A university rehabilitation laboratory, which also teaches mechanism design in a plain workshop, needs a lower-limb exoskeleton test rig: two powered mechanical legs hung from a free-standing stand, so that they walk in the air. Students watch hip, knee and ankle through a stride, fix small sensors to the feet and compare gaits. Nobody is strapped in or stands within reach while it runs. Staff must be able to refix instruments anywhere on the stand without drilling, and repair the legs with hand tools and catalogue spares. The rig stands indoors on a dry floor and is fed from the laboratory's own control cabinet behind it.

The maker builds laboratory equipment. It has metalworking and plastics machines, printing, welding and electrical assembly, and suppliers for castings, mouldings, sheet work, springs and coatings.

| Need | Target or limit |
|---|---|
| Yearly volume | 10 |
| Stride rate | 30 a minute, each leg |
| Timing between the legs | any angle, set without tools |
| Hip | at least 20° forward, 15° back |
| Knee | two bends a stride: at least 10° in stance, 30° in swing |
| Ankle | at least 25° |
| Hip-to-knee length | adjustable by at least 25 mm |
| Feet above the floor | at least 150 mm |
| Sensor on each foot | 0.1 kg |
| Foot held while driven | no damage |
| Sideways push on a foot | 40 N, no damage |
| Power cut | legs hold their pose |
| Supply | 48 V DC, 800 W; 24 V auxiliary |
| Width, height | 850 mm (door), 1600 mm |
| Mass | 40 kg |
| Stability (IEC 61010-1) | 10° tilt; push of 20 % of the weight at the top, any direction |

**Design reasoning**

**What the legs must do**

1. **One motor per leg.** A single motor for both legs would fix their timing, which must be free. A motor at each joint needs six. One motor with reducer weighs 2.97 kg, so four more add 12 kg to a rig of about 34.7 kg and pass the 40 kg limit. Smaller ones would still put motors and cables on swinging links. So each leg gets one 400 W, 48 V servo motor on the pelvis, and one turn of its reducer's output is one stride. The two motors' ratings add up to the 800 W.

2. **A crank swings the thigh.** A motor that reversed at the hip would leave no turning shaft to time the knee. A crank of 32 mm throw drives a 90 mm rocker on the thigh through a 230 mm coupler, with the axes 211 mm apart. At coupler plus and minus throw (262 and 198 mm), the rocker stands 115° and 69° from the line between the axes. The thigh therefore swings 25° forward and 21° back.

3. **A cam bends the knee.** A crank linkage gives one rise and fall a turn, but the knee bends twice. A cam can have two lobes. The roller sits 78 mm from the knee and the cam axis 123 mm. Cam radii of 42, 56 and 85 mm plus the roller's 11 mm give bends of about 0°, 13° and 35°. A torsion spring, wound up 42° at a straight knee, holds the roller on the cam. The cam is milled from acetal, with a track 12 mm wide.

4. **A cord moves the ankle.** A pin 28 mm off the cam's axis draws 56 mm of cord. On a 93 mm heel lever that is 56 / 93 rad = 34.5°. The cord runs over a pulley on the knee axis at 10.5 mm radius, so 35° of knee bend disturbs it by only 6.4 mm, or 4°. A tension spring in the cord opens at 15 N and spares the ankle if the foot is held.

**Getting the turn down to the knee**

5. **Motors above, chains down.** At crank height the motors would run into the stand's top rails. They lie in line across a deck above the pelvis. Three 8 mm pitch chains with equal 20-tooth sprockets go to the crank, to a shaft on the hip axis, and on to the cam. Full torque pulls 18 N m / 25.6 mm = 700 N. Each chain has an 11-tooth idler on two adjusting screws.

6. **The thigh swings on the turning hip shaft.** Two 6001 bearings in a pressed hub carry it, and two 6901 carry the shaft. A screw in the shaft's end clamps the inner rings through a sleeve, so no clamping force crosses the balls.

7. **Thigh length.** Two bars overlap, with hole rows at 8 mm pitch. Four steps give 433 to 465 mm, and each step takes two more chain links. Cam and knee share the lower bar, so their geometry never changes.

**When somebody holds a foot**

8. **Loads.** The motor's 1.27 N m times 10 gives about 12 N m continuous; the servo drive's current limits the peak to 18 N m. In mid-stride that puts 18 / 0.032 = 560 N in the coupler and 560 × 0.09 / 0.942 = 54 N at the foot. At 30° of crank before the swing turns, both double: 1100 N and 105 N.

9. **Bars.** The upper thigh bar is 21 × 12 mm. At the idler bracket's holes it takes 105 N × 0.824 m = 87 N m on 616 mm³, or 140 MPa. I estimate about 270 MPa at the hole edges. The lower bar is 10 mm thick, and at its 5.5 mm holes 105 N × 0.699 m = 73 N m on 447 mm³ gives 164 MPa, again with more at the hole edges. That is too near the yield of aluminium 6061, so the leg links are S355.

10. **Joints.** The knee only rocks, and the whole shank levers on it, so it has dry flanged bushes on a ground sleeve. The ankle has flanged ball bearings. Both are forks of two plates, held by shoulder screws. Steel stops limit the knee to 60° and the ankle to 12° up and 40° down.

**Keeping the stand upright**

11. **Slotted rail.** A welded frame would need drilling for every instrument. 40 × 40 mm T-slot rail does not, and it bolts up with stock corner brackets. The slots of the posts and the middle rail are closed at both ends, so instruments there need swing-in slot nuts, which aren't in the model yet.

12. **Outriggers.** A push of 20 % of the weight, 1376 mm up, needs the tipping edge 0.2 × 1376 = 275 mm from the centre of gravity. Ballast does not change that. The frame alone reaches only 180 to 210 mm sideways, so a 135 mm outrigger stands beside each post and reaches 315 mm.

13. **Long base rails.** With both legs forward, 535 mm rails would leave only 213 mm to the front edge, and 272 mm to the slanting edge between rail end and outrigger. So the rails are 615 mm long, with the extra 80 mm at the front. Their own weight moves the centre of gravity 2 mm forward, which leaves 213 + 80 − 2 = 291 mm. The slanting edge now runs 248 mm back and 135 mm out, 282 mm in all, to an outrigger end that is 315 mm to the side of the centre of gravity and 43 mm ahead of it. That puts the edge (248 × 315 + 135 × 43) / 282 = about 297 mm away.

**Making ten a year**

No dedicated tooling pays at this number.
- Rail: sawn only. Angle, channel and square bar: sawn, then drilled or milled.
- Plates and links: laser-cut; bearing seats and dowel holes finished on the mill. The outboard bearing blocks of hip and crank are dowelled, so they return to line after service.
- Shafts, hubs and sprockets: C45, turned; shaft and hub fits ground.
- Spacers and arbors: free-cutting steel, turned.
- Foot plates: laser-cut and bent. Deck: motor plates welded on.
- Torsion springs: wound from spring wire. Packing: beech, sawn and drilled.
- Bought: motors with brake and encoder, reducers, chains, sealed bearings, bushes, heel springs, brackets and screws.

**Cables**

Each motor has a power cable, which also feeds its brake, and an encoder cable. All four hang behind the rig and end in keyed plugs. None runs down a leg.

**Assembly and service**

1. Bolt up base, posts, outriggers and top frame, sliding in the slot nuts before each slot closes.
2. Add packing, risers, rear beam, hangers, side beams and hip plates.
3. Fit the crank shafts, their outboard blocks and the cranks, then deck and motors.
4. Build each leg on the bench. Wind the ankle spring after its pin is tight; wind the knee spring before its pin goes home.
5. Hang the leg by its hip shaft; add the outboard block and coupler.
6. Time and close the chains, set both cords to 530 mm, and plug in.

In service, oil the chains and reset the idlers. When the hip or thigh idler's screws run out, move its bracket to the next holes.

**Check against the brief**

| Target | Verdict |
|---|---|
| 10 a year | Met: no dedicated tooling |
| Repair by staff | Missed in part: cams, torsion springs, shafts and links are not catalogue parts. The laboratory must be asked whether the maker's spares will do; changing pressed bearings with hand tools is still to be tried |
| 30 strides/min | To be tested; I expect up to 5 N m against 12 |
| Leg timing | Met: independent motors |
| Hip | Met: 25° and 21° |
| Knee | Met: 13° and 35° |
| Ankle | Met: 34.5° nominal, at least 28° with the cord's wrap |
| Thigh length | Met: 32 mm |
| Foot height | Met: 1226 − 465 − 421 − 162 (ankle to toe corner) = 178 mm |
| 0.1 kg sensor | To be worked out: its 1 N is small beside the 54 N at the foot, but the knee spring must still keep the roller on the cam, and the ankle spring the cord taut |
| Held foot | **Missed**. Links are sized up to 30° from the turn; nearer the dead centre only the leg's give limits the force: within about 8° of it, even the 5 N m that walking may take can put over 105 N on the foot. So each coupler must get a preloaded spring that stays shut in walking and yields, in push and pull, before the swing puts 105 N on the foot; its preload and travel have still to be worked out. At 105 N the ankle's toes-up stop sees about 300 MPa, and the roller presses the acetal cam with at least 105 × 0.509 / 0.078 = 690 N, which may dent it; the force that the cam bears must be worked out, and the coupler's spring yield before the roller reaches it. That spring doesn't limit what the cam's own drive puts on the roller when the foot can't rise, so this must be worked out too |
| 40 N sideways | To be tested. I estimate 330 MPa at hole edges at 50 N. Above about 30 N the foot can close its 27 mm gap to the post, so the sole must become narrower: 40 N needs about 27 × 40 / 30 = 36 mm |
| Power cut | Met by estimate: the brake holds 13 N m, the leg's weight needs about 3 |
| Supply | Met: 48 V; at 30 strides a minute even the peak 18 N m is only 57 W of shaft power a leg. The brakes take 2 × 0.35 A at 24 V |
| Width, height | Met: 770 mm; about 1440 mm over the cable loops |
| Mass | Met by estimate: sum of pieces about 34.7 kg |
| 10° tilt | Met by estimate: about 16° at worst, with both legs back (edge 281 mm away, centre of gravity about 1000 mm up) |
| Push, sideways | To be tested: about 297 mm against 275 with both legs forward. At worst, with both legs back, the edge from outrigger to rear cross rail is (367 × 315 − 105 × 80) / 382 = 281 mm away |
| Push, backward | To be tested: 287 mm at worst, with both legs back |
| Push, forward | To be tested: 291 mm at worst, with both legs forward |

The push figures rest on an estimated centre of gravity and at worst pass by only 2 to 6 %. So it must be worked out piece by piece before release, and outriggers or base rails lengthened if an edge comes nearer than 275 mm. The finished rig must still be pushed, with both legs forward and with both back. The push is only 0.2 × 34.7 kg × 9.81 = 68 N, so nobody may lean on the rig.

I have not put the coupler springs into the model below. No foot may be held, even for the test, until the couplers have those springs and the cams are known to bear the load.

design.py (build123d, millimetres) builds the pieces and their assembly, and ends with product, the parts list, where each made piece names the folder of its shop programs. Its other words: bodies: what moves as one, the first standing still; joins: how the copies of a body hold; joints: a tree, each at 0 in the pose drawn; stops: copies that meet at the end of a range; loops: pins that close a linkage; couples: gears, screws, belts and cables; followers: pushed along until they touch; springs: their two ends; cables: drawn only; order: each copy with the way it comes from, and how far; show: about six seconds of the product at work; yearly: how many are made in a year; spec: the ratings, loads, sizes and flows of such a product; drives: what moves each axis; tools: tool points with their payload. Part 1 of 4:

FILE: design.py
"""Lower-limb exoskeleton test rig: two legs on a stand of T-slot rail.

One servo motor drives each leg through three roller chains. A crank rocks the thigh, a cam bends
the knee, and a pin on the cam pulls a cord that lifts the heel. The rig faces -x.
"""
import cmath
import math
from collections import namedtuple
from functools import cache

from build123d import *


# Points in a leg's plane are (to the rear, up).
# Sizes named Y_ run outward from the rig's middle

# ---- Fits and threads
PRESS = 0.02  # interference of a pressed pin
SEAT = 0.01  # an M7 seat is this much under its bearing's outside; without lip or flange it gets retaining compound
SLIP = 0.03  # clearance of a shaft in a reamed bore
JOURNAL = 0.008  # a k5 journal stands this much over its bearing's bore
PUSH = 0.008  # a g5 journal, which is pushed in by hand, stands this much under it
PIN_D, PIN_L = 3, 12  # the dowels that locate the hip plates and the outboard bearings
LEAD_IN = 0.4
# On the legs and the drive, each thread that has no lock nut gets medium threadlocker.
CORNER_R = 1
PITCH = {3: 0.5, 4: 0.7, 5: 0.8, 6: 1, 8: 1.25}
CORE = {3: 2.5, 4: 3.3, 5: 4.2, 6: 5, 8: 6.8}
CLEAR = {3: 3.2, 4: 4.3, 5: 5.5, 6: 6.6, 8: 9}
SINK = {5: 11.2}  # heads of ISO 10642
COUNTERBORE = {4: (8, 4.5)}  # for heads of ISO 4762: diameter, depth
NUT = {3: (5.5, 2.4), 4: (7, 3.2), 5: (8, 4.7), 6: (10, 5.2), 8: (13, 6.8)}  # ISO 4032: across flats, height
NYLON = {3: 1.6, 4: 1.8, 6: 1.8}  # ISO 10511: height of the insert
THIN_NUT = {4: 2, 5: 2.5, 8: 4}  # ISO 4035
HEX_HEAD_H = {4: 2.8, 5: 3.5, 8: 5.3}  # ISO 4017
BEARINGS = {  # bore, outside, width, diameter of the inner ring
    "630/8": (8, 22, 11, 12.5), "625": (5, 16, 5, 8.5), "686": (6, 13, 5, 8.2), "688": (8, 16, 5, 10.6),
    "6801": (12, 21, 5, 14.9), "6802": (15, 24, 5, 17.9), "6901": (12, 24, 6, 15.8), "6001": (12, 28, 8, 17.1),
}
Bush = namedtuple("Bush", "bore outside length flange_d flange_t")
COUPLER_BUSH, KNEE_BUSH = Bush(8, 12, 8, 16, 2), Bush(12, 14, 7, 20, 1)  # flanged plain bushes of ISO 2795 and ISO 3547
FLANGE_D, FLANGE_T = 18, 1.1  # of an F688, which is a 688 with a flange
LIP = 2.6  # a seat's lip is this much narrower than the seat and touches the outer ring only

# ---- Stand: T-slot rail 40 x 40, slot 8, for M8 slot nuts
RAIL, RAIL_R = 40, 1.5
SLOT_W, SLOT_LIP, SLOT_ROOM, SLOT_WALL, SLOT_FLOOR, SLOT_DEPTH = 8.2, 2.5, 20, 8, 13, 11.5
RAIL_CORE, PORT_AT, PORT_ARM, PORT_W = 13, 15.3, 3.6, 2
RAIL_GROOVES, GROOVE_W, GROOVE_DEPTH = (14.5, 9), 1.2, 0.5
POST_X, POST_Y, POST_L = 63, 160, 1150
BASE_FRONT, BASE_L = -205, 615
# An outrigger butts on each base rail and is bracketed to the post, against tipping sideways. The stand is not for leaning on.
OUTRIGGER_L = 135  # in line with the posts
TOP_FRONT, TOP_L = -45, 315
CROSS_L = 420
MIDDLE_L = 2 * POST_Y - RAIL
TOP_Z = RAIL + POST_L + RAIL
BRACKET_L, BRACKET_W, BRACKET_T, BRACKET_RIB, BRACKET_HOLE = 40, 35, 6, 3, 23
SLOT_NUT_L, SLOT_NUT_W, SLOT_NUT_T, SLOT_NUT_NECK = 18, 17, 5, 7.8

# ---- Pelvis, from the hip axis
HIP_Z = 1226
DRIVE_X, DRIVE_UP = 211, 119
BEAM, BEAM_FRONT, BEAM_L, BEAM_UP = 35, -19, 280, 46
BEAM_TOP, BEAM_REAR = BEAM_UP + BEAM, BEAM_FRONT + BEAM_L
Y_BEAM = 308
Y_BEAM_OUT = Y_BEAM + BEAM
PLATE_T = 8
Y_PLATE = Y_BEAM - PLATE_T
# The crank's hanger is let into the beam's inner face, which brings the coupler next to the thigh
RECESS_FRONT, RECESS_DEPTH, HANGER_T, HANGER_TAP = 156, 17, 10, 12
Y_RECESS = Y_BEAM + RECESS_DEPTH
Y_HANGER = Y_RECESS - HANGER_T
PACKING_X, PACKING_W, PACKING_H = 74, 48, HIP_Z + BEAM_UP - TOP_Z
PACKING_WASHER_D, PACKING_WASHER_T = 21, 4  # DIN 7349
# A wood screw from above draws each side beam down on the packing. A held foot lifts the beam there with 450 N, a tenth of what the screw holds.
Y_BEAM_SCREW, BEAM_SCREW_D, BEAM_SCREW_L, BEAM_SCREW_HEAD_D = 319, 6, 70, 12
BEAM_PILOT_D, BEAM_PILOT_DEPTH = 4.2, 36
REAR_X = BEAM_REAR - BEAM / 2  # rear beam and risers
RISER_BORE_D, RISER_BORE_DEPTH = 14, 15
TAP_DEPTH = 10
DECK_FRONT, DECK_REAR, DECK_WAIST, DECK_T = 169, 253, 205, 3
DECK_END, DECK_TAPER = 40, 30
MOTOR_PLATE_T, MOTOR_PLATE_H = 6, 69
Y_MOTOR_PLATE = Y_BEAM_OUT - MOTOR_PLATE_T
DECK_SCREWS = [(180, 330), (246, 330)]  # into each side beam
DECK_REAR_SCREW = (246, 250)  # into the rear beam
CHEEK_T, CHEEK_REAR, CHEEK_BOTTOM = 4, 41, 23
CHEEK_RELIEF_R = 31  # round the thigh chain
HIP_PLATE_BOTTOM = -20
HIP_BRACKET_SCREWS = [(-4, 70), (17, 56)]
CHEEK_SCREW = (-5, 54)
HIP_PLATE_DOWELS = [(-13, 62), (35, 75)]  # they take the coupler's thrust into the beam
HIP_BLOCK, HIP_BAR_X, HIP_BAR_H = 34, 32, 17
HIP_BAR_FOOT_H, HIP_BAR_FOOT_L = 41, 16  # behind the cheek
HIP_BAR_SCREWS = [(HIP_BAR_X + PLATE_T / 2, up) for up in (12, 29)]
HIP_BAR_DOWELS = [(HIP_BAR_X + PLATE_T / 2, up) for up in (4, 37)]
HIP_BLOCK_DOWELS = (3.5, 13.5)  # their heights
CAP_HOLES, CAP_HOLE_D = 24, 4  # four spare M4 holes round each outboard bearing
CRANK_BLOCK_W, CRANK_FOOT_TOP = 32, -30
CRANK_FOOT_SCREWS, CRANK_FOOT_DOWELS = (-5, 5), (-12, 12)
CRANK_FOOT_MID = CRANK_FOOT_TOP - PLATE_T / 2
HANGER = [(-54, BEAM_TOP), (-19, 0), (-16, -41), (16, -41), (44, 10), (44, BEAM_TOP)]  # from the crank axis
HANGER_WINDOW = [(-24, 41), (-13, 20), (13, 20), (27, 41)]
SCREW_ROWS = (55, 72)  # heights of the hanger's screws
HANGER_SCREWS = [(x, up) for x in (-41, 0) for up in SCREW_ROWS]
REAR_BEAM_SCREWS = [(REAR_X - DRIVE_X, up) for up in SCREW_ROWS]

# ---- Drive: planetary reducer of size 60 on a 60-frame servo motor
RATIO = 10
FRAME, REDUCER_L, ADAPTER_L, MOTOR_L, MOTOR_FLANGE_T, MOTOR_CAP_L = 60, 50, 32, 170, 8, 62  # lengths
REDUCER_PILOT, REDUCER_PCD, MOTOR_PILOT, MOTOR_PCD, PILOT_L = 40, 52, 50, 70, 3  # the usual flanges of size 60
SHAFT_D, OUTPUT_L, MOTOR_SHAFT_L = 14, 35, 30
SUN_D, SUN_L = 10, 12  # where the input reaches into the planet carrier
MOTOR_SOCKETS = {"power": (-98, 20), "encoder": (-150, 16)}  # place along the motor, diameter
SOCKET_L, PLUG_L, PLUG_WALL = 8, 28, 2
CLAMP_HUB_D, CLAMP_HUB_L, CLAMP_HUB_SCREW, CLAMP_HUB_SEAT, INPUT_D = 32, 12, 11, 5, 20  # the reducer's clamping hub
Y_MOTOR = Y_MOTOR_PLATE - REDUCER_L - ADAPTER_L

# ---- Chains: ISO 606 05B-1
CHAIN_PITCH, ROLLER_D, CHAIN_INSIDE, CHAIN_PIN_D, CHAIN_PIN_L = 8, 5, 3, 2.3, 8
LINK_H, LINK_WAIST, LINK_T, LINK_PLAY = 7.1, 5, 0.8, 0.1
HIP_LINKS, CRANK_LINKS, THIGH_LINKS = 82, 50, 98
TEETH, TIP_D, TOOTH_W = 20, 54.5, 2.8
IDLER_TEETH, IDLER_TIP_D, IDLER_HUB_D = 11, 32, 19
SEAT_R, FLANK_R = 2.55, {TEETH: 18, IDLER_TEETH: 10}  # the mean tooth gap of ISO 606
RELIEF, RELIEF_R = 1, 8  # its side relief, which leads each tooth in between the plates
RELIEF_H = math.sqrt(RELIEF_R**2 - (RELIEF_R - RELIEF) ** 2)
HUB_D, SPROCKET_L = 28, 15
KEY, KEY_SUNK, KEYWAY_TO, LONG_KEY_L, SHORT_KEY_L = 5, 3, 9.3, 28, 16  # DIN 6885
SET_SCREW_Z = 6.5  # clear of the reducer's screws
# Every shaft has a shoulder at Y_HUB. Its first sprocket stands against that, and a second against the first: so the chains run in line.
Y_HUB, SHOULDER_D = Y_MOTOR_PLATE + OUTPUT_L - 2 * SPROCKET_L, 18
Y_THIGH_CHAIN = Y_HUB + TOOTH_W / 2  # close to the thigh, which its pull bends sideways
Y_CRANK_CHAIN = Y_HUB + SPROCKET_L - TOOTH_W / 2
Y_HIP_CHAIN = Y_CRANK_CHAIN + SPROCKET_L
Y_BLOCK, Y_HIP_BLOCK = 361, 377
Y_LONG_KEY, Y_SHORT_KEY = Y_HUB + SPROCKET_L, Y_HUB + 1 + SHORT_KEY_L / 2

# ---- Tensioners: x is the way in which the idler is pushed
# When the adjusting screws run out, the hip bracket moves on to its spare holes and the thigh bracket to the bar's rear holes.
# Each idler so takes up more than a pitch of chain in all; then the chain is shortened with a cranked link.
WALL, TENSIONER_W, ADJUSTER_Y = 3, 42, 15
FORK_W, FORK_DEPTH, FORK_NOSE, FORK_NOSE_W, FORK_MITRE = 16, 20, 6, 11, 31
HIP_TENSIONER = (32, 60, -40)  # middle of the flange's face, direction
CRANK_TENSIONER = (155, 61, 0)
THIGH_TENSIONER = (-46, -126.5, 0)
HIP_ANGLE, CRANK_ANGLE, THIGH_ANGLE = (60, 30), (30, 20), (60, 30)  # stock angles: base, flange
HIP_BRACKET_STEP = 8  # to its spare holes
CRANK_BRACKET_SCREWS = [(-14, -9.5), (-14, 9.5)]
IDLER_SPACER_D, IDLER_SPIGOT_L, IDLER_PLAY = 8, 2.4, 0.1

# ---- Hip linkage
THROW, COUPLER_L, ROCKER = 32, 230, 90
LEFT_CRANK, RIGHT_CRANK = 213, 288
CRANK_BOSS_D, CRANK_EYE_D, CRANK_KEY, CRANK_KEY_SUNK, CRANK_KEYWAY_TO = 26, 18, 4, 2.5, 7.8
COUPLER_T, COUPLER_W, COUPLER_EYE_D, COUPLER_SLOT_W, COUPLER_SLOTS = 5, 18, 22, 9, [(14, 109), (121, 216)]
COUPLER_SET_ANGLES, COUPLER_SET_L = (-18, 18), 12  # two screws lock the bush at the crank
CRANK_GAP, COUPLER_PLAY = 1, 0.2  # to the hanger, and of each bush along its pin
Y_CRANK = Y_HANGER - CRANK_GAP - PLATE_T
Y_COUPLER_BUSH = Y_CRANK - COUPLER_PLAY / 2  # its flange
Y_COUPLER = Y_COUPLER_BUSH - COUPLER_BUSH.flange_t - COUPLER_T
PIVOT_D, SHIM_D, SHIM_T = 8, 10, 0.5
CRANK_PIN_HEAD_D, CRANK_PIN_HEAD_T = 11, 2
COUPLER_SPIGOT_D, COUPLER_PIN_TAP = 12, 10
COUPLER_FLANGE_D = 20  # the pin's seat on the thigh
SMALL_D, SPACER_D, SPACER_L, END_HOLE_DEPTH = 12, 14.8, 3, 8
NECK_L, SLEEVE_D, END_WASHER_D, END_WASHER_T = 1, 25, 15, 1.2

# ---- Thigh, from the hip axis
THIGH_L, CAM_DOWN = 433, 310
# The legs swing unloaded. On a foot that is held, the drive's peak torque puts 55 N in mid-stride, and up to 105 N at 30 degrees of crank
# before the swing turns, when the coupler gives 1100 N. Bars, pins and bearings bear that, or a push of 50 N sideways on the foot.
BAR_W, HOLE_X, ADJUST_PITCH = 21, 5, 8
UPPER_T, BAR_T, UPPER_END_T = 12, 10, 5  # the upper bar; the bars below it; the upper bar's end, which the cam's lobe passes
Y_UPPER = 310
Y_LOWER = Y_UPPER + UPPER_T
HEAD_D, HEAD_R = 46, 12  # behind the sprockets
UPPER_END, UPPER_SLOT, UPPER_SLOT_W = 227, (32, 79), 8
POCKET_DOWN, POCKET_L, POCKET_W, POCKET_DEPTH = 152, 96, 16, 2
THIGH_HUB_D, THIGH_HUB_FLANGE_D, THIGH_HUB_FLANGE_T, THIGH_HUB_L = 36, 40, 3, 29
HUB_PRESS, HIP_COLLAR_D = 0.05, 17
Y_THIGH_HUB = Y_BEAM + SPACER_L
THIGH_BRACKET_HOLES = [(x, THIGH_TENSIONER[1] + y) for x in (-HOLE_X, HOLE_X) for y in (8.5, -8.5)]
# The thigh stands at its shortest. It is let out by up to four rows, with two more links of chain for each;
# at every setting two rows of threads and the clamp's screws find their holes.
LOWER_TOP, FIRST_ROW, ROWS = 148, 155, 9
THIGH_ROWS = [[(x, -FIRST_ROW - row * ADJUST_PITCH) for x in (-HOLE_X, HOLE_X)] for row in range(ROWS)]
THIGH_THREADS = [at for row in THIGH_ROWS[:-1:2] for at in row]  # in the upper bar
THIGH_SCREWS, CLAMP_SCREWS = THIGH_THREADS[:4], THIGH_ROWS[-1]
CLAMP_DOWN, CLAMP_L, CLAMP_W, CLAMP_T, CLAMP_HOLES = -CLAMP_SCREWS[0][1], 45, 15, 10, (17.5, 3.5)
CHANNEL_W, CHANNEL_DEPTH = BAR_W + 0.3, 5
UPPER_STEP = CLAMP_DOWN - CLAMP_W / 2
EAR_SCREWS = [(way * CLAMP_HOLES[0], way * CLAMP_HOLES[1] - CLAMP_DOWN) for way in (-1, 1)]
CUFF_HOLES, CUFF_SCREW = 243, (0, -236)
CAM_BOSS_D = 34
BRIDGE_TOP, BRIDGE_BOTTOM, BRIDGE_W, BRIDGE_SQUARE, BRIDGE_SCREW = 61, -48, 20, 32, 40
BRIDGE_POST_H, BRIDGE_BORE_D, BRIDGE_BORE_DEPTH = 15, 9.5, 3
KNEE_TAIL_W, ANKLE_TAIL_W, TAIL_L = 10, 6, 17  # the stops on the ends of thigh and shank
KNEE_STEP, ANKLE_STEP = 40, 40  # where the tongues begin that lie in the forks

# ---- Cam: radius by angle, with the shaft's key at 90 degrees
CAM = [(0, 42), (22, 42), (45, 43.5), (68, 49), (90, 57), (106, 66), (120, 76.5), (133, 84), (148, 85), (166, 85), (180, 84),
       (186, 79), (195, 69), (204, 60.5), (222, 50), (230, 48), (246, 49), (258, 54), (275, 56), (293, 53), (316, 47), (336, 43.5)]
# The hollow between the lobes is wide and shallow, so that it lands the shank with 160 N on the roller at full speed
CAM_T, CAM_HUB_D, CAM_HUB_T, CAM_PCD = 12, 42, 15, 30
CAM_BOSS_H = (CAM_HUB_T - CAM_T) / 2
CAM_FLANGE_D, CAM_FLANGE_T, CAM_COLLAR_D, DOWEL_D = 40, 5, 17, 4
CORD_PIN_R, CORD_PIN_ANGLE = 28, 237
Y_CAM = 301  # its hub
Y_TRACK = Y_CAM + CAM_BOSS_H
PULLEY_D, PULLEY_W, PULLEY_RIM, PULLEY_GROOVE_D, CORD_D = 23, 5, 1.5, 20, 1
CORD_R = (PULLEY_GROOVE_D + CORD_D) / 2
Y_PULLEY = 290
Y_CORD = Y_PULLEY + PULLEY_W / 2
CORD_L = 530  # from the pin on the cam to the pin in the heel lever, with the heel spring shut; set at the cord clamp

# ---- Shank, from the knee axis
SHANK_L, SHANK_TOP, SHANK_SLOT_W, SHANK_SLOTS = 421, 19, 10, [(90, 154), (172, 268), (286, 394)]
# The knee only rocks, and the whole shank levers on it: each plate has a dry plain bush, on a ground sleeve that is pressed into the thigh's tongue.
# The bushes' flanges bear on the tongue, which is milled to suit the fork
KNEE_PLATE_T, KNEE_PLAY, SLEEVE_PROUD = 6, 0.1, 0.5
KNEE_TONGUE_T = BAR_T - 2 * KNEE_BUSH.flange_t - KNEE_PLAY
Y_KNEE_TONGUE = Y_LOWER + BAR_T - KNEE_TONGUE_T
Y_SHANK = Y_KNEE_TONGUE - (BAR_T - KNEE_TONGUE_T) / 2
Y_ROLLER = Y_TRACK + (CAM_T - BEARINGS["630/8"][2]) / 2
ARM_X, ARM_W, ARM_TOP, ARM_BOTTOM, ARM_SLOT, ARM_SLOT_W, ROLLER_UP = -21.5, 20, 85, -53, 36, 8.2, 75
NOTCH_BOTTOM = -11
ARM_SCREWS, ARM_HOLES, KNEE_SPARE_HOLE = [(-17, 27), (-25, -12)], [(-25, -25), (-25, -47)], (-23, 13)
KNEE_TOP, KNEE_LEDGE, KNEE_BOTTOM, TAB_X, TAB_TOP, TAB_BOTTOM, TAB_HOLE = 34, -18, -90, 32, -53, -74, (23, -64)
KNEE_ROWS = [-34, -51, -59.5, -68, -76.5, -85]
SHANK_SCREWS = [(x, y) for y in KNEE_ROWS[:2] for x in (-HOLE_X, HOLE_X)]
KNEE_CENTRE_SCREW = (0, -42.5)
KNEE_STRAIGHT, KNEE_STOP, ANKLE_STOPS = -0.6, 60, (-12, 40)
KNEE_ARBOR, ANKLE_ARBOR = (16, 20, 39), (13, 17, 12)  # diameter, flange, length
ARBOR_BORE, ARBOR_FLANGE_T, ARBOR_NOSE_L = 8.1, 1.5, 1
KNEE_PIN_L, ANKLE_PIN_L, COLLAR_L = 90, 30, 3  # ISO 7379 shoulder screws
# A torsion spring goes in slack, on its arbor and pin. At the ankle its free leg is wound round once the pin's nut is tight;
# at the knee, once the lower hook has entered both plates and before the pin is pushed home.
KNEE_WIRE, KNEE_COIL_R, KNEE_COILS, KNEE_HOOK_UP, KNEE_HOOKS = 3.5, 10.5, 8, 42, (60, 16)
HOOK_HOLE, HOOK_HOLE_D = (27, -57), 3.8  # the lower hook stands in the tabs of both knee plates, so that it neither slides nor tilts
BOW_R, BOW_RUN = 80, 9  # the knee spring's upper leg, and the straight from there to its hook
KNEE_PRELOAD = 42  # degrees at a straight knee: 1.8 N m, which keeps the roller on the cam from standstill to 30 rpm
ANKLE_WIRE, ANKLE_COIL_R, ANKLE_COILS, ANKLE_LEGS = 1.6, 7.8, 4, (78, 70)
ANKLE_PRELOAD = 65  # degrees at a level foot: 0.3 N m, which keeps the cord taut
HOOK_R, COIL_GAP, KNEE_COIL_OFF, ANKLE_COIL_OFF = 5, 0.2, 4, 2.1  # the last two from the outer plate
POST_UP, POST_REACH, FLANGE_NUT_D, FLANGE_NUT_H = 57, 33, 14.2, 6

# ---- Foot, from the ankle axis
# The ankle has a flanged bearing in each plate of its fork. The pin clamps both inner rings to the shank's tongue,
# through a bush that is pressed into the tongue and faced to suit the fork
BUSH_D, FORK_T, LEVER_T, ANKLE_TONGUE_T = 10, 4, 6, 5.2
Y_ANKLE_TONGUE = Y_SHANK + BAR_T - ANKLE_TONGUE_T
Y_ANKLE = Y_ANKLE_TONGUE - (LEVER_T - ANKLE_TONGUE_T) / 2
ANKLE_TOP, ANKLE_BOTTOM, ANKLE_TAB_X, ANKLE_TAB_BOTTOM = 14, -83, 30, -13
FOOT_ROWS = [-27 - 7 * row for row in range(8)]
FOOT_SCREWS, KEEPER_SCREW = [(HOLE_X, FOOT_ROWS[2]), (HOLE_X, FOOT_ROWS[4])], (-HOLE_X, FOOT_ROWS[4])
KEEPER_D, KEEPER_L, KEEPER_FLANGE_D, KEEPER_FLANGE_T = 5, 4.5, 9, 1  # the ankle spring's leg lies under its flange
LEVER_ROOT, LEVER_TIP, LEVER_W, LEVER_TIP_W, LEVER_SLOT, LEVER_SLOT_W, LEVER_PIN = 18, 177, 22, 11, 32, 4.4, 93
LEVER_SCREWS, LEVER_HOLES = [(25, -5.5), (25, 5.5)], [(139 + 11 * k, 0) for k in range(4)]
SOLE_DOWN, SOLE_T, SOLE_BEND_R, FOOT_W, TOE_X, UPRIGHT_TOP = 88, 3, 3, 126, -125, -22  # the sole passes the post by 27, which takes over 30 N sideways to close
PACKER_TOP, PACKER_HORN, PACKER_BOTTOM = -18.5, -12, -80
HEEL_SPRING_D, HEEL_WIRE, HEEL_SPRING_L, HEEL_NECK, CORD_CLAMP_UP, CORD_CLAMP_D = 10, 1.4, 158, 4.7, 216, 9
ANCHOR_D, ANCHOR_L, ANCHOR_COLLAR_D, ANCHOR_COLLAR_L = 7, 2, 9, 6  # the heel spring's loop swings on it
FERRULE_DOWN, FERRULE_D, FERRULE_L, CORD_BEND_R = 26, 2.8, 6, 3.2

LOW = (Align.CENTER, Align.CENTER, Align.MIN)
HIGH = (Align.CENTER, Align.CENTER, Align.MAX)


# ================================================================ Features that many pieces share
def polar(radius, angle):
    return cmath.rect(radius, math.radians(angle))


def heading(point):
    return math.degrees(cmath.phase(point))


def xy(point):
    return point.real, point.imag


def facing(origin, normal):
    """A place on a face, for a hole that goes in against the normal."""
    return Plane(origin, z_dir=normal).location


def outline(points, radius=CORNER_R):
    """A polygon with rounded corners, added to the open sketch."""
    with BuildSketch() as shape:
        with BuildLine():
            Polyline(*points, close=True)
        make_face()
        fillet(shape.vertices(), radius)
    face = shape.face()
    add(face if face.normal_at().Z > 0 else -face)


def slot(top, bottom, width, x=0):
    """An upright slot with round ends, cut from the open sketch."""
    with Locations((x, (top + bottom) / 2)):
        SlotOverall(top - bottom, width, rotation=90, mode=Mode.SUBTRACT)


class Turned(BasePartObject):
    """A half section (radius, z) revolved about z."""

    def __init__(self, section, mode=Mode.ADD):
        face = Face(Wire.make_polygon([(r, 0, z) for r, z in section]))
        super().__init__(Solid.revolve(face, 360, Axis.Z), mode=mode)


class TappedHole(Turned):
    """A blind thread, with the tap drill three pitches deeper."""

    def __init__(self, size, depth):
        core, floor = CORE[size] / 2, depth + 3 * PITCH[size]
        super().__init__([(0, 0), (size / 2, 0), (size / 2, -depth), (core, -depth), (core, -floor), (0, -floor - 0.6 * core)], Mode.SUBTRACT)


class DrilledHole(Turned):
    """Blind, with the drill's point."""

    def __init__(self, diameter, depth):
        radius = diameter / 2
        super().__init__([(0, 0), (radius, 0), (radius, -depth), (0, -depth - 0.6 * radius)], Mode.SUBTRACT)


class DowelHole(Turned):
    """Blind and reamed; a dowel is pressed into it by half its length."""

    def __init__(self):
        radius, floor = (PIN_D - PRESS) / 2, PIN_L / 2 + 1
        super().__init__([(0, 0), (radius, 0), (radius, -floor), (0, -floor - 0.36 * radius)], Mode.SUBTRACT)


class BearingSeat(Turned):
    """A seat with its lead-in, as deep as the bearing is wide, and the bore of the lip under it.
    It is M7 and pressed, or H7 where the bearing comes pressed on its shaft and is pushed in by hand."""

    def __init__(self, number, thickness, pressed=True):
        _, outside, width, _ = BEARINGS[number]
        seat, lip = (outside - SEAT * pressed) / 2, (outside - LIP) / 2
        super().__init__([(0, 0), (seat + LEAD_IN, 0), (seat, -LEAD_IN), (seat, -width), (lip, -width), (lip, -thickness), (0, -thickness)], Mode.SUBTRACT)


def reamed(diameter):
    CounterSinkHole(diameter / 2, diameter / 2 + LEAD_IN, counter_sink_angle=90)


def countersunk(size):
    CounterSinkHole(CLEAR[size] / 2, SINK[size] / 2, counter_sink_angle=90)


def contour(steps, edge=LEAD_IN):
    """The outside of a turned piece from its steps (diameter, length), with the ends and larger shoulders chamfered."""
    points, z = [], 0
    for k, (d, length) in enumerate(steps):
        before, after = steps[k - 1][0] if k else 0, steps[k + 1][0] if k + 1 < len(steps) else 0
        r = d / 2
        points += [(r - edge, z), (r, z + edge)] if d - before > 3 * edge > 0 else [(r, z)]
        z += length
        points += [(r, z - edge), (r - edge, z)] if d - after > 3 * edge > 0 else [(r, z)]
    return points


def section(steps, bore=0, edge=LEAD_IN):
    points = contour(steps, edge)
    return [(bore / 2, 0), *points, (bore / 2, points[-1][1])]


def keyseat(middle, length, width, floor):
    """A seat for a parallel key, on the +y side of the open shaft."""
    with BuildSketch(Plane((0, floor, middle), x_dir=(0, 0, 1), z_dir=(0, 1, 0))) as shape:
        SlotOverall(length, width)
    extrude(shape.sketch, amount=width, mode=Mode.SUBTRACT)


def pitch_radius(teeth):
    return CHAIN_PITCH / 2 / math.sin(math.pi / teeth)


def tooth_gap(teeth, reach, inset=0):
    """The gap on +y, ISO 606: its bottom, and the root, middle and end of its left flank, which runs out to that radius; drawn so far inside the gap."""
    seat, way, flank = 1j * pitch_radius(teeth), 270 - (130 - 90 / teeth) / 2, FLANK_R[teeth] + inset
    root, centre = seat + polar(SEAT_R - inset, way), seat + polar(SEAT_R + FLANK_R[teeth], way)
    end = polar(reach, heading(centre) - math.degrees(math.acos((abs(centre) ** 2 + reach**2 - flank**2) / (2 * abs(centre) * reach))))
    return seat - 1j * (SEAT_R - inset), root, centre + polar(flank, heading((root + end) / 2 - centre)), end


def toothed(teeth, tip_d):
    """A sprocket's plate, from z = 0: turned with the side relief on both faces, then gapped."""
    tip, foot = tip_d / 2, tip_d / 2 - RELIEF_H
    bottom, *left = tooth_gap(teeth, tip + 0.2)
    right = [-p.conjugate() for p in left]
    with BuildPart() as part:
        with BuildSketch(Plane.XZ) as blank:
            with BuildLine():
                Polyline((foot, TOOTH_W), (0, TOOTH_W), (0, 0), (foot, 0))
                TangentArc((foot, 0), (tip, RELIEF), tangent=(1, 0))
                Line((tip, RELIEF), (tip, TOOTH_W - RELIEF))
                TangentArc((foot, TOOTH_W), (tip, TOOTH_W - RELIEF), tangent=(1, 0))
            make_face()
        revolve(blank.sketch, Axis.Z)
        with BuildSketch(mode=Mode.PRIVATE) as gap:
            with BuildLine():
                for arc in (left[::-1], (left[0], bottom, right[0]), right, (right[2], 1j * (tip + 1), left[2])):
                    ThreePointArc(*map(xy, arc))
            make_face()
        with BuildSketch() as gaps:
            with PolarLocations(0, teeth):
                add(gap.sketch)
        extrude(gaps.sketch, amount=TOOTH_W, dir=(0, 0, 1), mode=Mode.SUBTRACT)
    return part.part


def bar_end(down, tail):
    """The round end of a bar at a pivot, with the tail that meets the stop, added to the open sketch."""
    with Locations((0, -down)):
        Circle(BAR_W / 2)
        Rectangle(tail, TAIL_L, align=(Align.CENTER, Align.MAX))


def thin_end(start, thickness):
    """Thins the open bar from its top face, from so far down to its end."""
    with Locations((0, -start, thickness)):
        Box(2 * BAR_W, THIGH_L, UPPER_T, align=(Align.CENTER, Align.MAX, Align.MIN), mode=Mode.SUBTRACT)


def through_seat(diameter, thickness, at=(0, 0)):
    """A seat that is led in from both faces."""
    with Locations((*at, thickness), facing((*at, 0), (0, 0, -1))):
        reamed(diameter)


# ================================================================ Stand
def rail_section():
    """The rail's outline, before its four corners are rounded, and its five hollows."""
    half = RAIL / 2
    right = [complex(x + dx, half - dy) for x in RAIL_GROOVES for dx, dy in ((GROOVE_W / 2, 0), (0, GROOVE_DEPTH), (-GROOVE_W / 2, 0))]
    right += [complex(w / 2, half - depth) for w, depth in ((SLOT_W, 0), (SLOT_W, SLOT_LIP), (SLOT_ROOM, SLOT_LIP), (SLOT_ROOM, SLOT_WALL), (SLOT_FLOOR, SLOT_DEPTH))]
    side = [complex(half, half), *right, *[-p.conjugate() for p in right[::-1]]]
    quarters = [1, 1j, -1, -1j]
    outer = [xy(p * q) for q in quarters for p in side]
    arm = [complex(PORT_ARM, -PORT_W / 2), complex(PORT_ARM, PORT_W / 2), complex(PORT_W / 2, PORT_W / 2)]
    port = [complex(PORT_AT, PORT_AT) + p * q * polar(1, 45) for q in quarters for p in arm]
    core = [xy(complex(RAIL_CORE, RAIL_CORE) / 2 * q) for q in quarters]
    return outer, [core, *[[xy(p * q) for p in port] for q in quarters]]


def rail(length):
    outer, hollows = rail_section()
    with BuildPart() as part:
        with BuildSketch() as shape:
            Polygon(*outer, align=None)
            fillet([v for v in shape.vertices() if min(abs(v.X), abs(v.Y)) > RAIL / 2 - 0.01], RAIL_R)
            for hollow in hollows:
                Polygon(*hollow, align=None, mode=Mode.SUBTRACT)
        extrude(amount=length)
    return part.part


def make_post():
    return rail(POST_L)


def make_base_rail():
    return rail(BASE_L)


def make_outrigger():
    return rail(OUTRIGGER_L)


def make_top_rail():
    return rail(TOP_L)


def make_cross_rail():
    return rail(CROSS_L)


def make_middle_rail():
    return rail(MIDDLE_L)


def make_corner_bracket():
    with BuildPart() as part:
        with BuildSketch():
            Polygon((0, 0), (BRACKET_L, 0), (BRACKET_L, BRACKET_T), (BRACKET_T, BRACKET_L), (0, BRACKET_L), align=None)
        extrude(amount=BRACKET_W / 2, both=True)
        with Locations((BRACKET_T, BRACKET_T, 0)):
            Box(BRACKET_L, BRACKET_L, BRACKET_W - 2 * BRACKET_RIB, align=(Align.MIN, Align.MIN, Align.CENTER), mode=Mode.SUBTRACT)
        with Locations(facing((BRACKET_HOLE, 0, 0), (0, -1, 0)), facing((0, BRACKET_HOLE, 0), (-1, 0, 0))):
            Hole(CLEAR[8] / 2, BRACKET_T)
    return part.part


def make_slot_nut():
    with BuildPart() as part:
        with Locations((0, 0, -SLOT_LIP)):
            Box(SLOT_NUT_L, SLOT_NUT_W, SLOT_NUT_T, align=HIGH)
            Box(SLOT_NUT_L, SLOT_NUT_NECK, SLOT_LIP - SHIM_T, align=LOW)
        Hole(8 / 2)
    return part.part


def make_packing():
    with BuildPart() as part:
        Box(PACKING_W, 2 * Y_BEAM_OUT, PACKING_H, align=LOW)
        with Locations((0, -POST_Y), (0, POST_Y)):
            Hole(CLEAR[8] / 2)
        with Locations((0, -Y_BEAM_SCREW, PACKING_H), (0, Y_BEAM_SCREW, PACKING_H)):
            DrilledHole(BEAM_PILOT_D, BEAM_PILOT_DEPTH)
    return part.part


def make_riser():
    with BuildPart() as part:
        Box(BEAM, BEAM, PACKING_H, align=LOW)
        Hole(CLEAR[8] / 2)
    return part.part


# ================================================================ Pelvis
def make_rear_beam():
    with BuildPart() as part:
        Box(BEAM, 2 * Y_HANGER, BEAM, align=LOW)
        with Locations((0, -POST_Y, BEAM), (0, POST_Y, BEAM)):
            CounterBoreHole(CLEAR[8] / 2, RISER_BORE_D / 2, RISER_BORE_DEPTH)
        with Locations(*[(DECK_REAR_SCREW[0] - REAR_X, way * DECK_REAR_SCREW[1], BEAM) for way in (-1, 1)]):
            TappedHole(5, TAP_DEPTH)
        with Locations(*[facing((0, way * Y_HANGER, up - BEAM_UP), (0, way, 0)) for way in (-1, 1) for up in SCREW_ROWS]):
            TappedHole(5, HANGER_TAP)
    return part.part


def make_left_side_beam():
    with BuildPart() as part:
        with Locations((BEAM_FRONT, BEAM_UP)):
            Box(BEAM_L, BEAM, BEAM, align=Align.MIN)
        with Locations((RECESS_FRONT, BEAM_UP)):
            Box(BEAM_REAR - RECESS_FRONT, BEAM, RECESS_DEPTH, align=Align.MIN, mode=Mode.SUBTRACT)
        with Locations(*HIP_BRACKET_SCREWS, CHEEK_SCREW):
            Hole(CLEAR[5] / 2)
        with Locations(*[facing((*at, 0), (0, 0, -1)) for at in HIP_PLATE_DOWELS]):
            DowelHole()
        with Locations(facing((PACKING_X, BEAM_TOP, Y_BEAM_SCREW - Y_BEAM), (0, 1, 0))):
            CounterSinkHole(CLEAR[BEAM_SCREW_D] / 2, BEAM_SCREW_HEAD_D / 2, counter_sink_angle=90)
        with Locations(*[(CRANK_TENSIONER[0] + x, CRANK_TENSIONER[1] + y, BEAM) for x, y in CRANK_BRACKET_SCREWS]):
            TappedHole(5, TAP_DEPTH)
        with Locations(*[facing((DRIVE_X + x, up, RECESS_DEPTH), (0, 0, -1)) for x, up in HANGER_SCREWS]):
            TappedHole(5, HANGER_TAP)
        with Locations(*[facing((x, BEAM_TOP, y - Y_BEAM), (0, 1, 0)) for x, y in DECK_SCREWS]):
            TappedHole(5, TAP_DEPTH)
    return part.part


def make_right_side_beam():
    return mirror(make_left_side_beam(), Plane.XY)


def make_deck():
    end = [(DECK_WAIST, Y_MOTOR_PLATE - DECK_END - DECK_TAPER), (DECK_FRONT, Y_MOTOR_PLATE - DECK_END), (DECK_FRONT, Y_MOTOR_PLATE), (DECK_REAR, Y_MOTOR_PLATE)]
    with BuildPart() as part:
        with BuildSketch():
            outline([*end, *[(x, -y) for x, y in end[::-1]]])
        extrude(amount=DECK_T)
        with Locations(*[(x, way * y) for x, y in (*DECK_SCREWS, DECK_REAR_SCREW) for way in (-1, 1)]):
            Hole(CLEAR[5] / 2)
    return part.part


def make_motor_plate():
    with BuildPart() as part:
        with BuildSketch():
            with Locations((0, BEAM_TOP + MOTOR_PLATE_H / 2 - DRIVE_UP)):
                RectangleRounded(DECK_REAR - DECK_FRONT, MOTOR_PLATE_H, CORNER_R)
        extrude(amount=MOTOR_PLATE_T)
        Hole(REDUCER_PILOT / 2)  # pilot of a size 60 reducer, four M5 on a 52 circle
        with PolarLocations(REDUCER_PCD / 2, 4, 45):
            Hole(CLEAR[5] / 2)
    return part.part


def make_cheek():
    with BuildPart() as part:
        with BuildSketch():
            outline([(BEAM_FRONT, CHEEK_BOTTOM), (CHEEK_REAR, CHEEK_BOTTOM), (CHEEK_REAR, BEAM_TOP), (BEAM_FRONT, BEAM_TOP)])
            Circle(CHEEK_RELIEF_R, mode=Mode.SUBTRACT)
        extrude(amount=CHEEK_T)
        with Locations(*HIP_BRACKET_SCREWS, CHEEK_SCREW):
            Hole(CLEAR[5] / 2)
    return part.part


def make_left_hip_plate():
    with BuildPart() as part:
        with BuildSketch():
            outline([(BEAM_FRONT, HIP_PLATE_BOTTOM), (CHEEK_REAR, HIP_PLATE_BOTTOM), (CHEEK_REAR, BEAM_TOP), (BEAM_FRONT, BEAM_TOP)])
        extrude(amount=PLATE_T)
        with Locations((0, 0, PLATE_T)):
            BearingSeat("6901", PLATE_T)
        with Locations(*HIP_BRACKET_SCREWS, CHEEK_SCREW):
            Hole(5 / 2)
        with Locations(*HIP_BAR_SCREWS):
            Hole(CLEAR[5] / 2)
        with Locations(*[(x, up, PLATE_T) for x, up in HIP_BAR_DOWELS + HIP_PLATE_DOWELS]):
            reamed(PIN_D)
    return part.part


def make_right_hip_plate():
    return mirror(make_left_hip_plate(), Plane.XY)


def make_hip_bar():
    """Carries the outboard bearing. Its milled foot, x = 0, is dowelled to the hip plate."""
    length = Y_HIP_BLOCK + PLATE_T - Y_BEAM
    with BuildPart() as part:
        with BuildSketch() as shape:
            Polygon((0, 0), (length, 0), (length, HIP_BAR_H), (HIP_BAR_FOOT_L, HIP_BAR_H), (HIP_BAR_FOOT_L, HIP_BAR_FOOT_H), (0, HIP_BAR_FOOT_H), align=None)
            fillet(shape.vertices().group_by(Axis.X)[1], 3 * CORNER_R)
            fillet(shape.vertices().group_by(Axis.X)[-1], CORNER_R)
        extrude(amount=PLATE_T)
        with Locations(*[facing((0, up, PLATE_T / 2), (-1, 0, 0)) for _, up in HIP_BAR_SCREWS]):
            TappedHole(5, TAP_DEPTH)
        with Locations(*[facing((0, up, PLATE_T / 2), (-1, 0, 0)) for _, up in HIP_BAR_DOWELS]):
            DowelHole()
        with Locations((length - PLATE_T / 2, HIP_BAR_H / 2)):
            Hole(CLEAR[4] / 2)
        with Locations(*[(length - PLATE_T / 2, up) for up in HIP_BLOCK_DOWELS]):
            Hole(PIN_D / 2)
    return part.part


def make_right_hip_block():
    """The end of its arm is milled, and dowelled to the hip bar."""
    half = HIP_BLOCK / 2
    with BuildPart() as part:
        with BuildSketch() as shape:
            Polygon((-half, -half), (half, -half), (half, 0), (HIP_BAR_X, 0), (HIP_BAR_X, HIP_BAR_H), (-half, half), align=None)
            fillet(shape.vertices().sort_by(Axis.X)[:-2], CORNER_R)
        extrude(amount=PLATE_T)
        with Locations((0, 0, PLATE_T)):
            BearingSeat("6901", PLATE_T, pressed=False)
        with GridLocations(CAP_HOLES, CAP_HOLES, 2, 2):
            Hole(CAP_HOLE_D / 2)
        with Locations(facing((HIP_BAR_X, HIP_BAR_H / 2, PLATE_T / 2), (1, 0, 0))):
            TappedHole(4, TAP_DEPTH)
        with Locations(*[facing((HIP_BAR_X, up, PLATE_T / 2), (1, 0, 0)) for up in HIP_BLOCK_DOWELS]):
            DowelHole()
    return part.part


def make_left_hip_block():
    return mirror(make_right_hip_block(), Plane.XY)


def make_left_hanger():
    with BuildPart() as part:
        with BuildSketch() as shape:
            outline(HANGER)
            Polygon(*HANGER_WINDOW, align=None, mode=Mode.SUBTRACT)
            fillet(shape.face().inner_wires()[0].vertices(), 3 * CORNER_R)
        extrude(amount=HANGER_T)
        with Locations((0, 0, HANGER_T)):
            BearingSeat("6001", HANGER_T, pressed=False)
        with Locations(*HANGER_SCREWS):
            Hole(CLEAR[5] / 2)
        with Locations(*[(x, up, HANGER_T) for x, up in REAR_BEAM_SCREWS]):
            countersunk(5)
        with Locations(*[facing((x, CRANK_FOOT_MID, 0), (0, 0, -1)) for x in CRANK_FOOT_SCREWS]):
            CounterBoreHole(CLEAR[4] / 2, COUNTERBORE[4][0] / 2, COUNTERBORE[4][1])
        with Locations(*[(x, CRANK_FOOT_MID, HANGER_T) for x in CRANK_FOOT_DOWELS]):
            reamed(PIN_D)
    return part.part


def make_right_hanger():
    return mirror(make_left_hanger(), Plane.XY)


def make_crank_foot():
    """Its milled end, z = 0, is dowelled to the hanger."""
    length = Y_BLOCK + PLATE_T - Y_RECESS
    with BuildPart() as part:
        Box(CRANK_BLOCK_W, PLATE_T, length, align=LOW)
        with Locations(*[facing((x, 0, 0), (0, 0, -1)) for x in CRANK_FOOT_SCREWS]):
            TappedHole(4, TAP_DEPTH)
        with Locations(*[facing((x, 0, 0), (0, 0, -1)) for x in CRANK_FOOT_DOWELS]):
            DowelHole()
        with Locations(*[facing((x, PLATE_T / 2, length - PLATE_T / 2), (0, 1, 0)) for x in CRANK_FOOT_SCREWS]):
            Hole(CLEAR[4] / 2)
        with Locations(*[facing((x, PLATE_T / 2, length - PLATE_T / 2), (0, 1, 0)) for x in CRANK_FOOT_DOWELS]):
            reamed(PIN_D)
    return part.part


def make_crank_block():
    """Its lower edge is milled, and dowelled to the foot."""
    half = CRANK_BLOCK_W / 2
    with BuildPart() as part:
        with BuildSketch() as shape:
            Polygon((-half, CRANK_FOOT_TOP), (half, CRANK_FOOT_TOP), (half, half), (-half, half), align=None)
            fillet(shape.vertices().group_by(Axis.Y)[-1], CORNER_R)
        extrude(amount=PLATE_T)
        with Locations((0, 0, PLATE_T)):
            BearingSeat("6801", PLATE_T, pressed=False)
        with GridLocations(CAP_HOLES, CAP_HOLES, 2, 2):
            Hole(CAP_HOLE_D / 2)
        with Locations(*[facing((x, CRANK_FOOT_TOP, PLATE_T / 2), (0, -1, 0)) for x in CRANK_FOOT_SCREWS]):
            TappedHole(4, TAP_DEPTH)
        with Locations(*[facing((x, CRANK_FOOT_TOP, PLATE_T / 2), (0, -1, 0)) for x in CRANK_FOOT_DOWELS]):
            DowelHole()
    return part.part

# ================================================================ Motor and reducer (z = 0 on the mounting face)
def make_reducer_case():
    back = -REDUCER_L - ADAPTER_L
    with BuildPart() as part:
        with BuildSketch(Plane.XY.offset(back)):
            RectangleRounded(FRAME, FRAME, 4)
        extrude(amount=ADAPTER_L)
        Cylinder(FRAME / 2 - SHIM_T, REDUCER_L, align=HIGH)
        Cylinder((REDUCER_PILOT - SLIP) / 2, PILOT_L, align=LOW)
        with Locations((0, 0, back)):
            Cylinder(MOTOR_PILOT / 2, PILOT_L + 1, align=LOW, mode=Mode.SUBTRACT)
            Cylinder(CLAMP_HUB_D / 2 + 2, PILOT_L + CLAMP_HUB_L + 2, align=LOW, mode=Mode.SUBTRACT)
        with Locations(facing((CLAMP_HUB_SCREW, FRAME / 2, back + PILOT_L + 1 + CLAMP_HUB_L / 2), (0, 1, 0))):
            Hole(4, FRAME / 2)  # for the key that tightens the hub
        Hole(INPUT_D / 2 + 0.05)
        with PolarLocations(REDUCER_PCD / 2, 4, 45):
            Hole(5 / 2, TAP_DEPTH + 2)
        with Locations((0, 0, back)), PolarLocations(MOTOR_PCD / 2, 4, 45):
            Hole(4 / 2, TAP_DEPTH)
    return part.part


def make_reducer_output():
    with BuildPart() as part:
        Turned(section([(INPUT_D, REDUCER_L / 2 + Y_HUB - Y_MOTOR_PLATE), (SHAFT_D - SLIP, 2 * SPROCKET_L)]))
        Hole(SUN_D / 2 + 0.1, SUN_L)
        keyseat(REDUCER_L / 2 + Y_LONG_KEY - Y_MOTOR_PLATE, LONG_KEY_L, KEY, SHAFT_D / 2 - KEY_SUNK)
        with Locations((0, 0, REDUCER_L / 2 + OUTPUT_L)):
            TappedHole(5, END_HOLE_DEPTH)
    return part.part


def make_reducer_input():
    with BuildPart() as part:
        Turned(section([(CLAMP_HUB_D, CLAMP_HUB_L), (INPUT_D, ADAPTER_L + REDUCER_L / 2 - PILOT_L - CLAMP_HUB_L - 1.5), (SUN_D, SUN_L)]))
        Hole(SHAFT_D / 2, MOTOR_SHAFT_L)
        Box(CLAMP_HUB_D, 1.5, CLAMP_HUB_L, align=(Align.MIN, Align.CENTER, Align.MIN), mode=Mode.SUBTRACT)
        with Locations(facing((CLAMP_HUB_SCREW, CLAMP_HUB_SEAT, CLAMP_HUB_L / 2), (0, 1, 0))):
            Cylinder(3.7, CLAMP_HUB_D, align=LOW, mode=Mode.SUBTRACT)
            Hole(CLEAR[4] / 2, CLAMP_HUB_SEAT)
            Hole(4 / 2)
    return part.part


def make_motor_case():
    half, ribbed = FRAME / 2, MOTOR_L - MOTOR_CAP_L - MOTOR_FLANGE_T
    with BuildPart() as part:
        with BuildSketch():
            RectangleRounded(FRAME, FRAME, 4)
        extrude(amount=-MOTOR_L)
        Cylinder((MOTOR_PILOT - SLIP) / 2, PILOT_L, align=LOW)
        with BuildSketch(Plane.XY.offset(-MOTOR_FLANGE_T)):  # room for the flange screws
            with GridLocations(FRAME, FRAME, 2, 2):
                RectangleRounded(20, 20, 5)
        extrude(amount=-MOTOR_L, mode=Mode.SUBTRACT)
        with BuildSketch(Plane.XY.offset(-MOTOR_FLANGE_T - 4)):  # cooling ribs
            with GridLocations(FRAME, 7, 2, 5):
                Rectangle(3, 3)
            with GridLocations(7, FRAME, 5, 2):
                Rectangle(3, 3)
        extrude(amount=-ribbed + 28, mode=Mode.SUBTRACT)
        with BuildSketch(Plane.XY.offset(MOTOR_CAP_L - MOTOR_L)):  # seam of the cap over brake and encoder
            Rectangle(FRAME, FRAME)
            Rectangle(FRAME - 1, FRAME - 1, mode=Mode.SUBTRACT)
        extrude(amount=-1, mode=Mode.SUBTRACT)
        for z, d in MOTOR_SOCKETS.values():
            with Locations(facing((0, half, z), (0, 1, 0))):
                Cylinder(d / 2 - PLUG_WALL, SOCKET_L, align=LOW)
        with PolarLocations(MOTOR_PCD / 2, 4, 45):
            Hole(4.5 / 2)
        Hole(SHAFT_D / 2 + 0.05, MOTOR_L - MOTOR_CAP_L)
    return part.part


def make_motor_rotor():
    with BuildPart() as part:
        Turned(section([(SHAFT_D, MOTOR_L - MOTOR_CAP_L - 1 + MOTOR_SHAFT_L)]))
    return part.part


def plug(diameter):
    """A keyed round plug with its coupling ring, which slips over a socket."""
    with BuildPart() as part:
        Turned(section([(diameter, SOCKET_L + 3), (diameter - 3, PLUG_L - SOCKET_L - 3)]))
        Hole(diameter / 2 - PLUG_WALL, SOCKET_L)
    return part.part


# ================================================================ Sprockets, chains and shafts
IDLER_W = BEARINGS["686"][2]
IDLER_HUB_L = (IDLER_W - TOOTH_W) / 2
IDLER_SPACER_STEPS = [(BEARINGS["686"][0] + JOURNAL, IDLER_SPIGOT_L), (IDLER_SPACER_D, (FORK_W - 2 * WALL - IDLER_W - IDLER_PLAY) / 2)]
Y_HIP_BEARING, Y_SHOULDER = Y_BEAM - BEARINGS["6901"][2], Y_THIGH_HUB + THIGH_HUB_L
Y_HIP_SHAFT = Y_HIP_BEARING + SHIM_T  # short of the bearing, so that the end washer clamps the ring
Y_CRANK_BEARING, Y_CAM_BEARING = Y_RECESS - BEARINGS["6001"][2], Y_LOWER + BAR_T - BEARINGS["6802"][2]
END_JOURNAL, NECK = (SMALL_D + JOURNAL, PLATE_T - SHIM_T), (SPACER_D, NECK_L)  # a neck touches the inner ring only
HIP_SHAFT_STEPS = [(SMALL_D - PUSH, Y_SHOULDER - Y_HIP_SHAFT), (HIP_COLLAR_D, Y_HUB - Y_SHOULDER), (SHAFT_D - SLIP, Y_HIP_BLOCK - Y_HUB), END_JOURNAL]
HIP_SLEEVE_STEPS = [NECK, (SLEEVE_D, THIGH_HUB_L - 2 * BEARINGS["6001"][2] - 2 * NECK_L), NECK]
CRANK_SHAFT_STEPS = [(SMALL_D - SLIP, Y_CRANK_BEARING - Y_CRANK), (SMALL_D + JOURNAL, Y_RECESS - Y_CRANK_BEARING), NECK, (SHOULDER_D, Y_HUB - Y_RECESS - NECK_L),
                     (SHAFT_D - SLIP, Y_BLOCK - Y_HUB), END_JOURNAL]
CAM_SHAFT_STEPS = [(SMALL_D - SLIP, CAM_HUB_T), (CAM_FLANGE_D, CAM_FLANGE_T), (CAM_COLLAR_D, Y_CAM_BEARING - Y_CAM - CAM_HUB_T - CAM_FLANGE_T),
                   (BEARINGS["6802"][0] + JOURNAL, BEARINGS["6802"][2]), (SHAFT_D - SLIP, Y_BLOCK - Y_LOWER - BAR_T), END_JOURNAL]


def make_sprocket():
    with BuildPart() as part:
        add(toothed(TEETH, TIP_D))
        Cylinder(HUB_D / 2, SPROCKET_L, align=LOW)
        chamfer(part.edges().group_by(Axis.Z)[-1], LEAD_IN)
        with Locations((0, 0, SPROCKET_L), facing((0, 0, 0), (0, 0, -1))):
            reamed(SHAFT_D)
        Box(KEY, KEYWAY_TO, SPROCKET_L, align=(Align.CENTER, Align.MIN, Align.MIN), mode=Mode.SUBTRACT)
        with Locations(facing((0, HUB_D / 2, SET_SCREW_Z), (0, 1, 0))):
            Hole(4 / 2, HUB_D / 2 - SHAFT_D / 2)
    return part.part


def make_idler():
    with BuildPart() as part:
        with Locations((0, 0, IDLER_HUB_L)):
            add(toothed(IDLER_TEETH, IDLER_TIP_D))
        Cylinder(IDLER_HUB_D / 2, IDLER_W, align=LOW)
        with Locations((0, 0, IDLER_W)):
            reamed(BEARINGS["686"][1] - SEAT)
    return part.part


def chain_link(inner):
    """Two plates on their rollers (inner) or pins (outer), from the origin to one pitch along x."""
    with BuildPart() as part:
        with BuildSketch(Plane.XY.offset(CHAIN_INSIDE / 2 + (0 if inner else LINK_T + LINK_PLAY))):
            with BuildLine():
                ear = polar(LINK_H / 2, 58)
                top = [xy(ear), (CHAIN_PITCH / 2, LINK_WAIST / 2), (CHAIN_PITCH - ear.real, ear.imag)]
                bottom = [(x, -y) for x, y in top]
                ThreePointArc(*top)
                ThreePointArc(top[2], (CHAIN_PITCH + LINK_H / 2, 0), bottom[2])
                ThreePointArc(*bottom)
                ThreePointArc(bottom[0], (-LINK_H / 2, 0), top[0])
            make_face()
        extrude(amount=LINK_T, dir=(0, 0, 1))
        mirror(about=Plane.XY)
        with Locations((0, 0), (CHAIN_PITCH, 0)):
            Cylinder(ROLLER_D / 2, CHAIN_INSIDE) if inner else Cylinder(CHAIN_PIN_D / 2, CHAIN_PIN_L)
    return part.part


def chain(pins):
    links = chain_link(False), chain_link(True)
    with BuildPart() as part:
        add([frame(a, heading(b - a)) * links[k % 2] for k, (a, b) in enumerate(zip(pins, pins[1:] + pins[:1]))], clean=False)
    return part.part


def shaft(steps):
    """A stepped shaft with a centre hole in its outer end."""
    with BuildPart() as part:
        Turned(section(steps))
        with Locations((0, 0, sum(length for _, length in steps))):
            TappedHole(5, END_HOLE_DEPTH)
    return part.part


def make_hip_shaft():
    """Pushed by hand through the thigh's hub and the hip plate. The screw in its inner end clamps those three inner rings against its collar."""
    with BuildPart() as part:
        add(shaft(HIP_SHAFT_STEPS))
        keyseat(Y_LONG_KEY - Y_HIP_SHAFT, LONG_KEY_L, KEY, SHAFT_D / 2 - KEY_SUNK)
        with Locations(facing((0, 0, 0), (0, 0, -1))):
            TappedHole(5, TAP_DEPTH)
    return part.part


def make_crank_shaft():
    with BuildPart() as part:
        add(shaft(CRANK_SHAFT_STEPS))
        keyseat(Y_SHORT_KEY - Y_CRANK, SHORT_KEY_L, KEY, SHAFT_D / 2 - KEY_SUNK)
        keyseat(PLATE_T / 2, PLATE_T + CRANK_KEY, CRANK_KEY, SMALL_D / 2 - CRANK_KEY_SUNK)
    return part.part


def make_cam_shaft():
    with BuildPart() as part:
        add(shaft(CAM_SHAFT_STEPS))
        keyseat(Y_SHORT_KEY - Y_CAM, SHORT_KEY_L, KEY, SHAFT_D / 2 - KEY_SUNK)
        with PolarLocations(CAM_PCD / 2, 4, 45):
            Hole(5 / 2)
        with Locations((0, CAM_PCD / 2)):  # timing dowel
            Hole((DOWEL_D - PRESS) / 2)
    return part.part


def key(width, length, round_ends=True):
    """A parallel key, DIN 6885, lying along z with its underside on y = 0."""
    with BuildPart() as part:
        with BuildSketch(Plane((0, 0, 0), x_dir=(0, 0, 1), z_dir=(0, 1, 0))):
            SlotOverall(length, width) if round_ends else Rectangle(length, width)
        extrude(amount=width)
    return part.part


KNEE_JOURNAL = (KNEE_BUSH.bore - PRESS, KNEE_BUSH.length + SLEEVE_PROUD)
KNEE_SLEEVE_STEPS = [KNEE_JOURNAL, (KNEE_BUSH.bore + 2 * PRESS, KNEE_TONGUE_T), KNEE_JOURNAL]
Y_KNEE_SLEEVE = Y_KNEE_TONGUE - KNEE_JOURNAL[1]
SPACERS = {  # outside, bore, length; each touches the inner ring of its bearing only
    "shaft": (SPACER_D, 12.1, SPACER_L),
    "cam": (17.5, 14.1, Y_HUB - Y_LOWER - BAR_T),
    "roller": (12.4, 8.1, Y_SHANK - Y_ROLLER - BEARINGS["630/8"][2]),
    "knee": (SHIM_D, 8.1, Y_KNEE_SLEEVE - Y_PULLEY - PULLEY_W),
    "eye": (8.4, 5.1, Y_TRACK - Y_PULLEY - PULLEY_W),
    "collar": (SHIM_D, 8.1, COLLAR_L),
    "bush": (BUSH_D + 2 * PRESS, 8.1, ANKLE_TONGUE_T + 2 * SHIM_T),
}
SLEEVE_BORE = 4.1  # on an M4 screw
SPACER_EDGE = 0.2


def spacer(kind):
    outside, bore, length = SPACERS[kind]
    with BuildPart() as part:
        Turned(section([(outside, length)], bore, SPACER_EDGE))
    return part.part


def make_shaft_spacer():
    return spacer("shaft")


def make_cam_spacer():
    return spacer("cam")


def make_hip_sleeve():
    """Stands between the inner rings in the thigh's hub, whose bore keeps it in the way of the shaft."""
    with BuildPart() as part:
        Turned(section(HIP_SLEEVE_STEPS, SPACERS["shaft"][1], SPACER_EDGE))
    return part.part


def make_idler_spacer():
    """Its spigot is pressed into the idler's bearing, one from each side."""
    with BuildPart() as part:
        Turned(section(IDLER_SPACER_STEPS, SLEEVE_BORE, SPACER_EDGE))
    return part.part


def make_roller_spacer():
    return spacer("roller")


def make_knee_spacer():
    return spacer("knee")


def make_eye_spacer():
    return spacer("eye")


def make_pivot_collar():
    return spacer("collar")


def make_pivot_bush():
    return spacer("bush")


def make_knee_sleeve():
    """Its ends stand proud of the fork, so that the knee's pin clamps it and leaves the fork free."""
    with BuildPart() as part:
        Turned(section(KNEE_SLEEVE_STEPS, ARBOR_BORE, PIN_EDGE))
    return part.part


# ================================================================ Tensioners
def tensioner_bracket(angle, base_way, holes, size, adjuster_z):
    """A length of angle. The flange's working face is x = 0; the base runs behind it (-1) or in front of it (1)."""
    base, flange = angle
    with BuildPart() as part:
        Box(WALL, TENSIONER_W, flange, align=(Align.MAX, Align.CENTER, Align.MIN))
        with Locations((0 if base_way < 0 else base - WALL, 0)):
            Box(base, TENSIONER_W, WALL, align=(Align.MAX, Align.CENTER, Align.MIN))
        with Locations(*holes):
            Hole(CLEAR[size] / 2)
        with Locations(*[facing((0, way * ADJUSTER_Y, adjuster_z), (1, 0, 0)) for way in (-1, 1)]):
            Hole(CLEAR[4] / 2)
    return part.part


def seen_from(tensioner, points):
    x, y, way = tensioner
    return [xy((complex(*p) - complex(x, y)) / polar(1, way)) for p in points]


def make_left_hip_bracket():
    holes = [(x - step, y) for x, y in seen_from(HIP_TENSIONER, HIP_BRACKET_SCREWS) for step in (0, HIP_BRACKET_STEP)]
    return tensioner_bracket(HIP_ANGLE, -1, holes, 5, Y_HIP_CHAIN - Y_BEAM_OUT - CHEEK_T)


def make_right_hip_bracket():
    return mirror(make_left_hip_bracket(), Plane.XZ)


def make_crank_bracket():
    return tensioner_bracket(CRANK_ANGLE, -1, CRANK_BRACKET_SCREWS, 5, Y_CRANK_CHAIN - Y_BEAM_OUT)
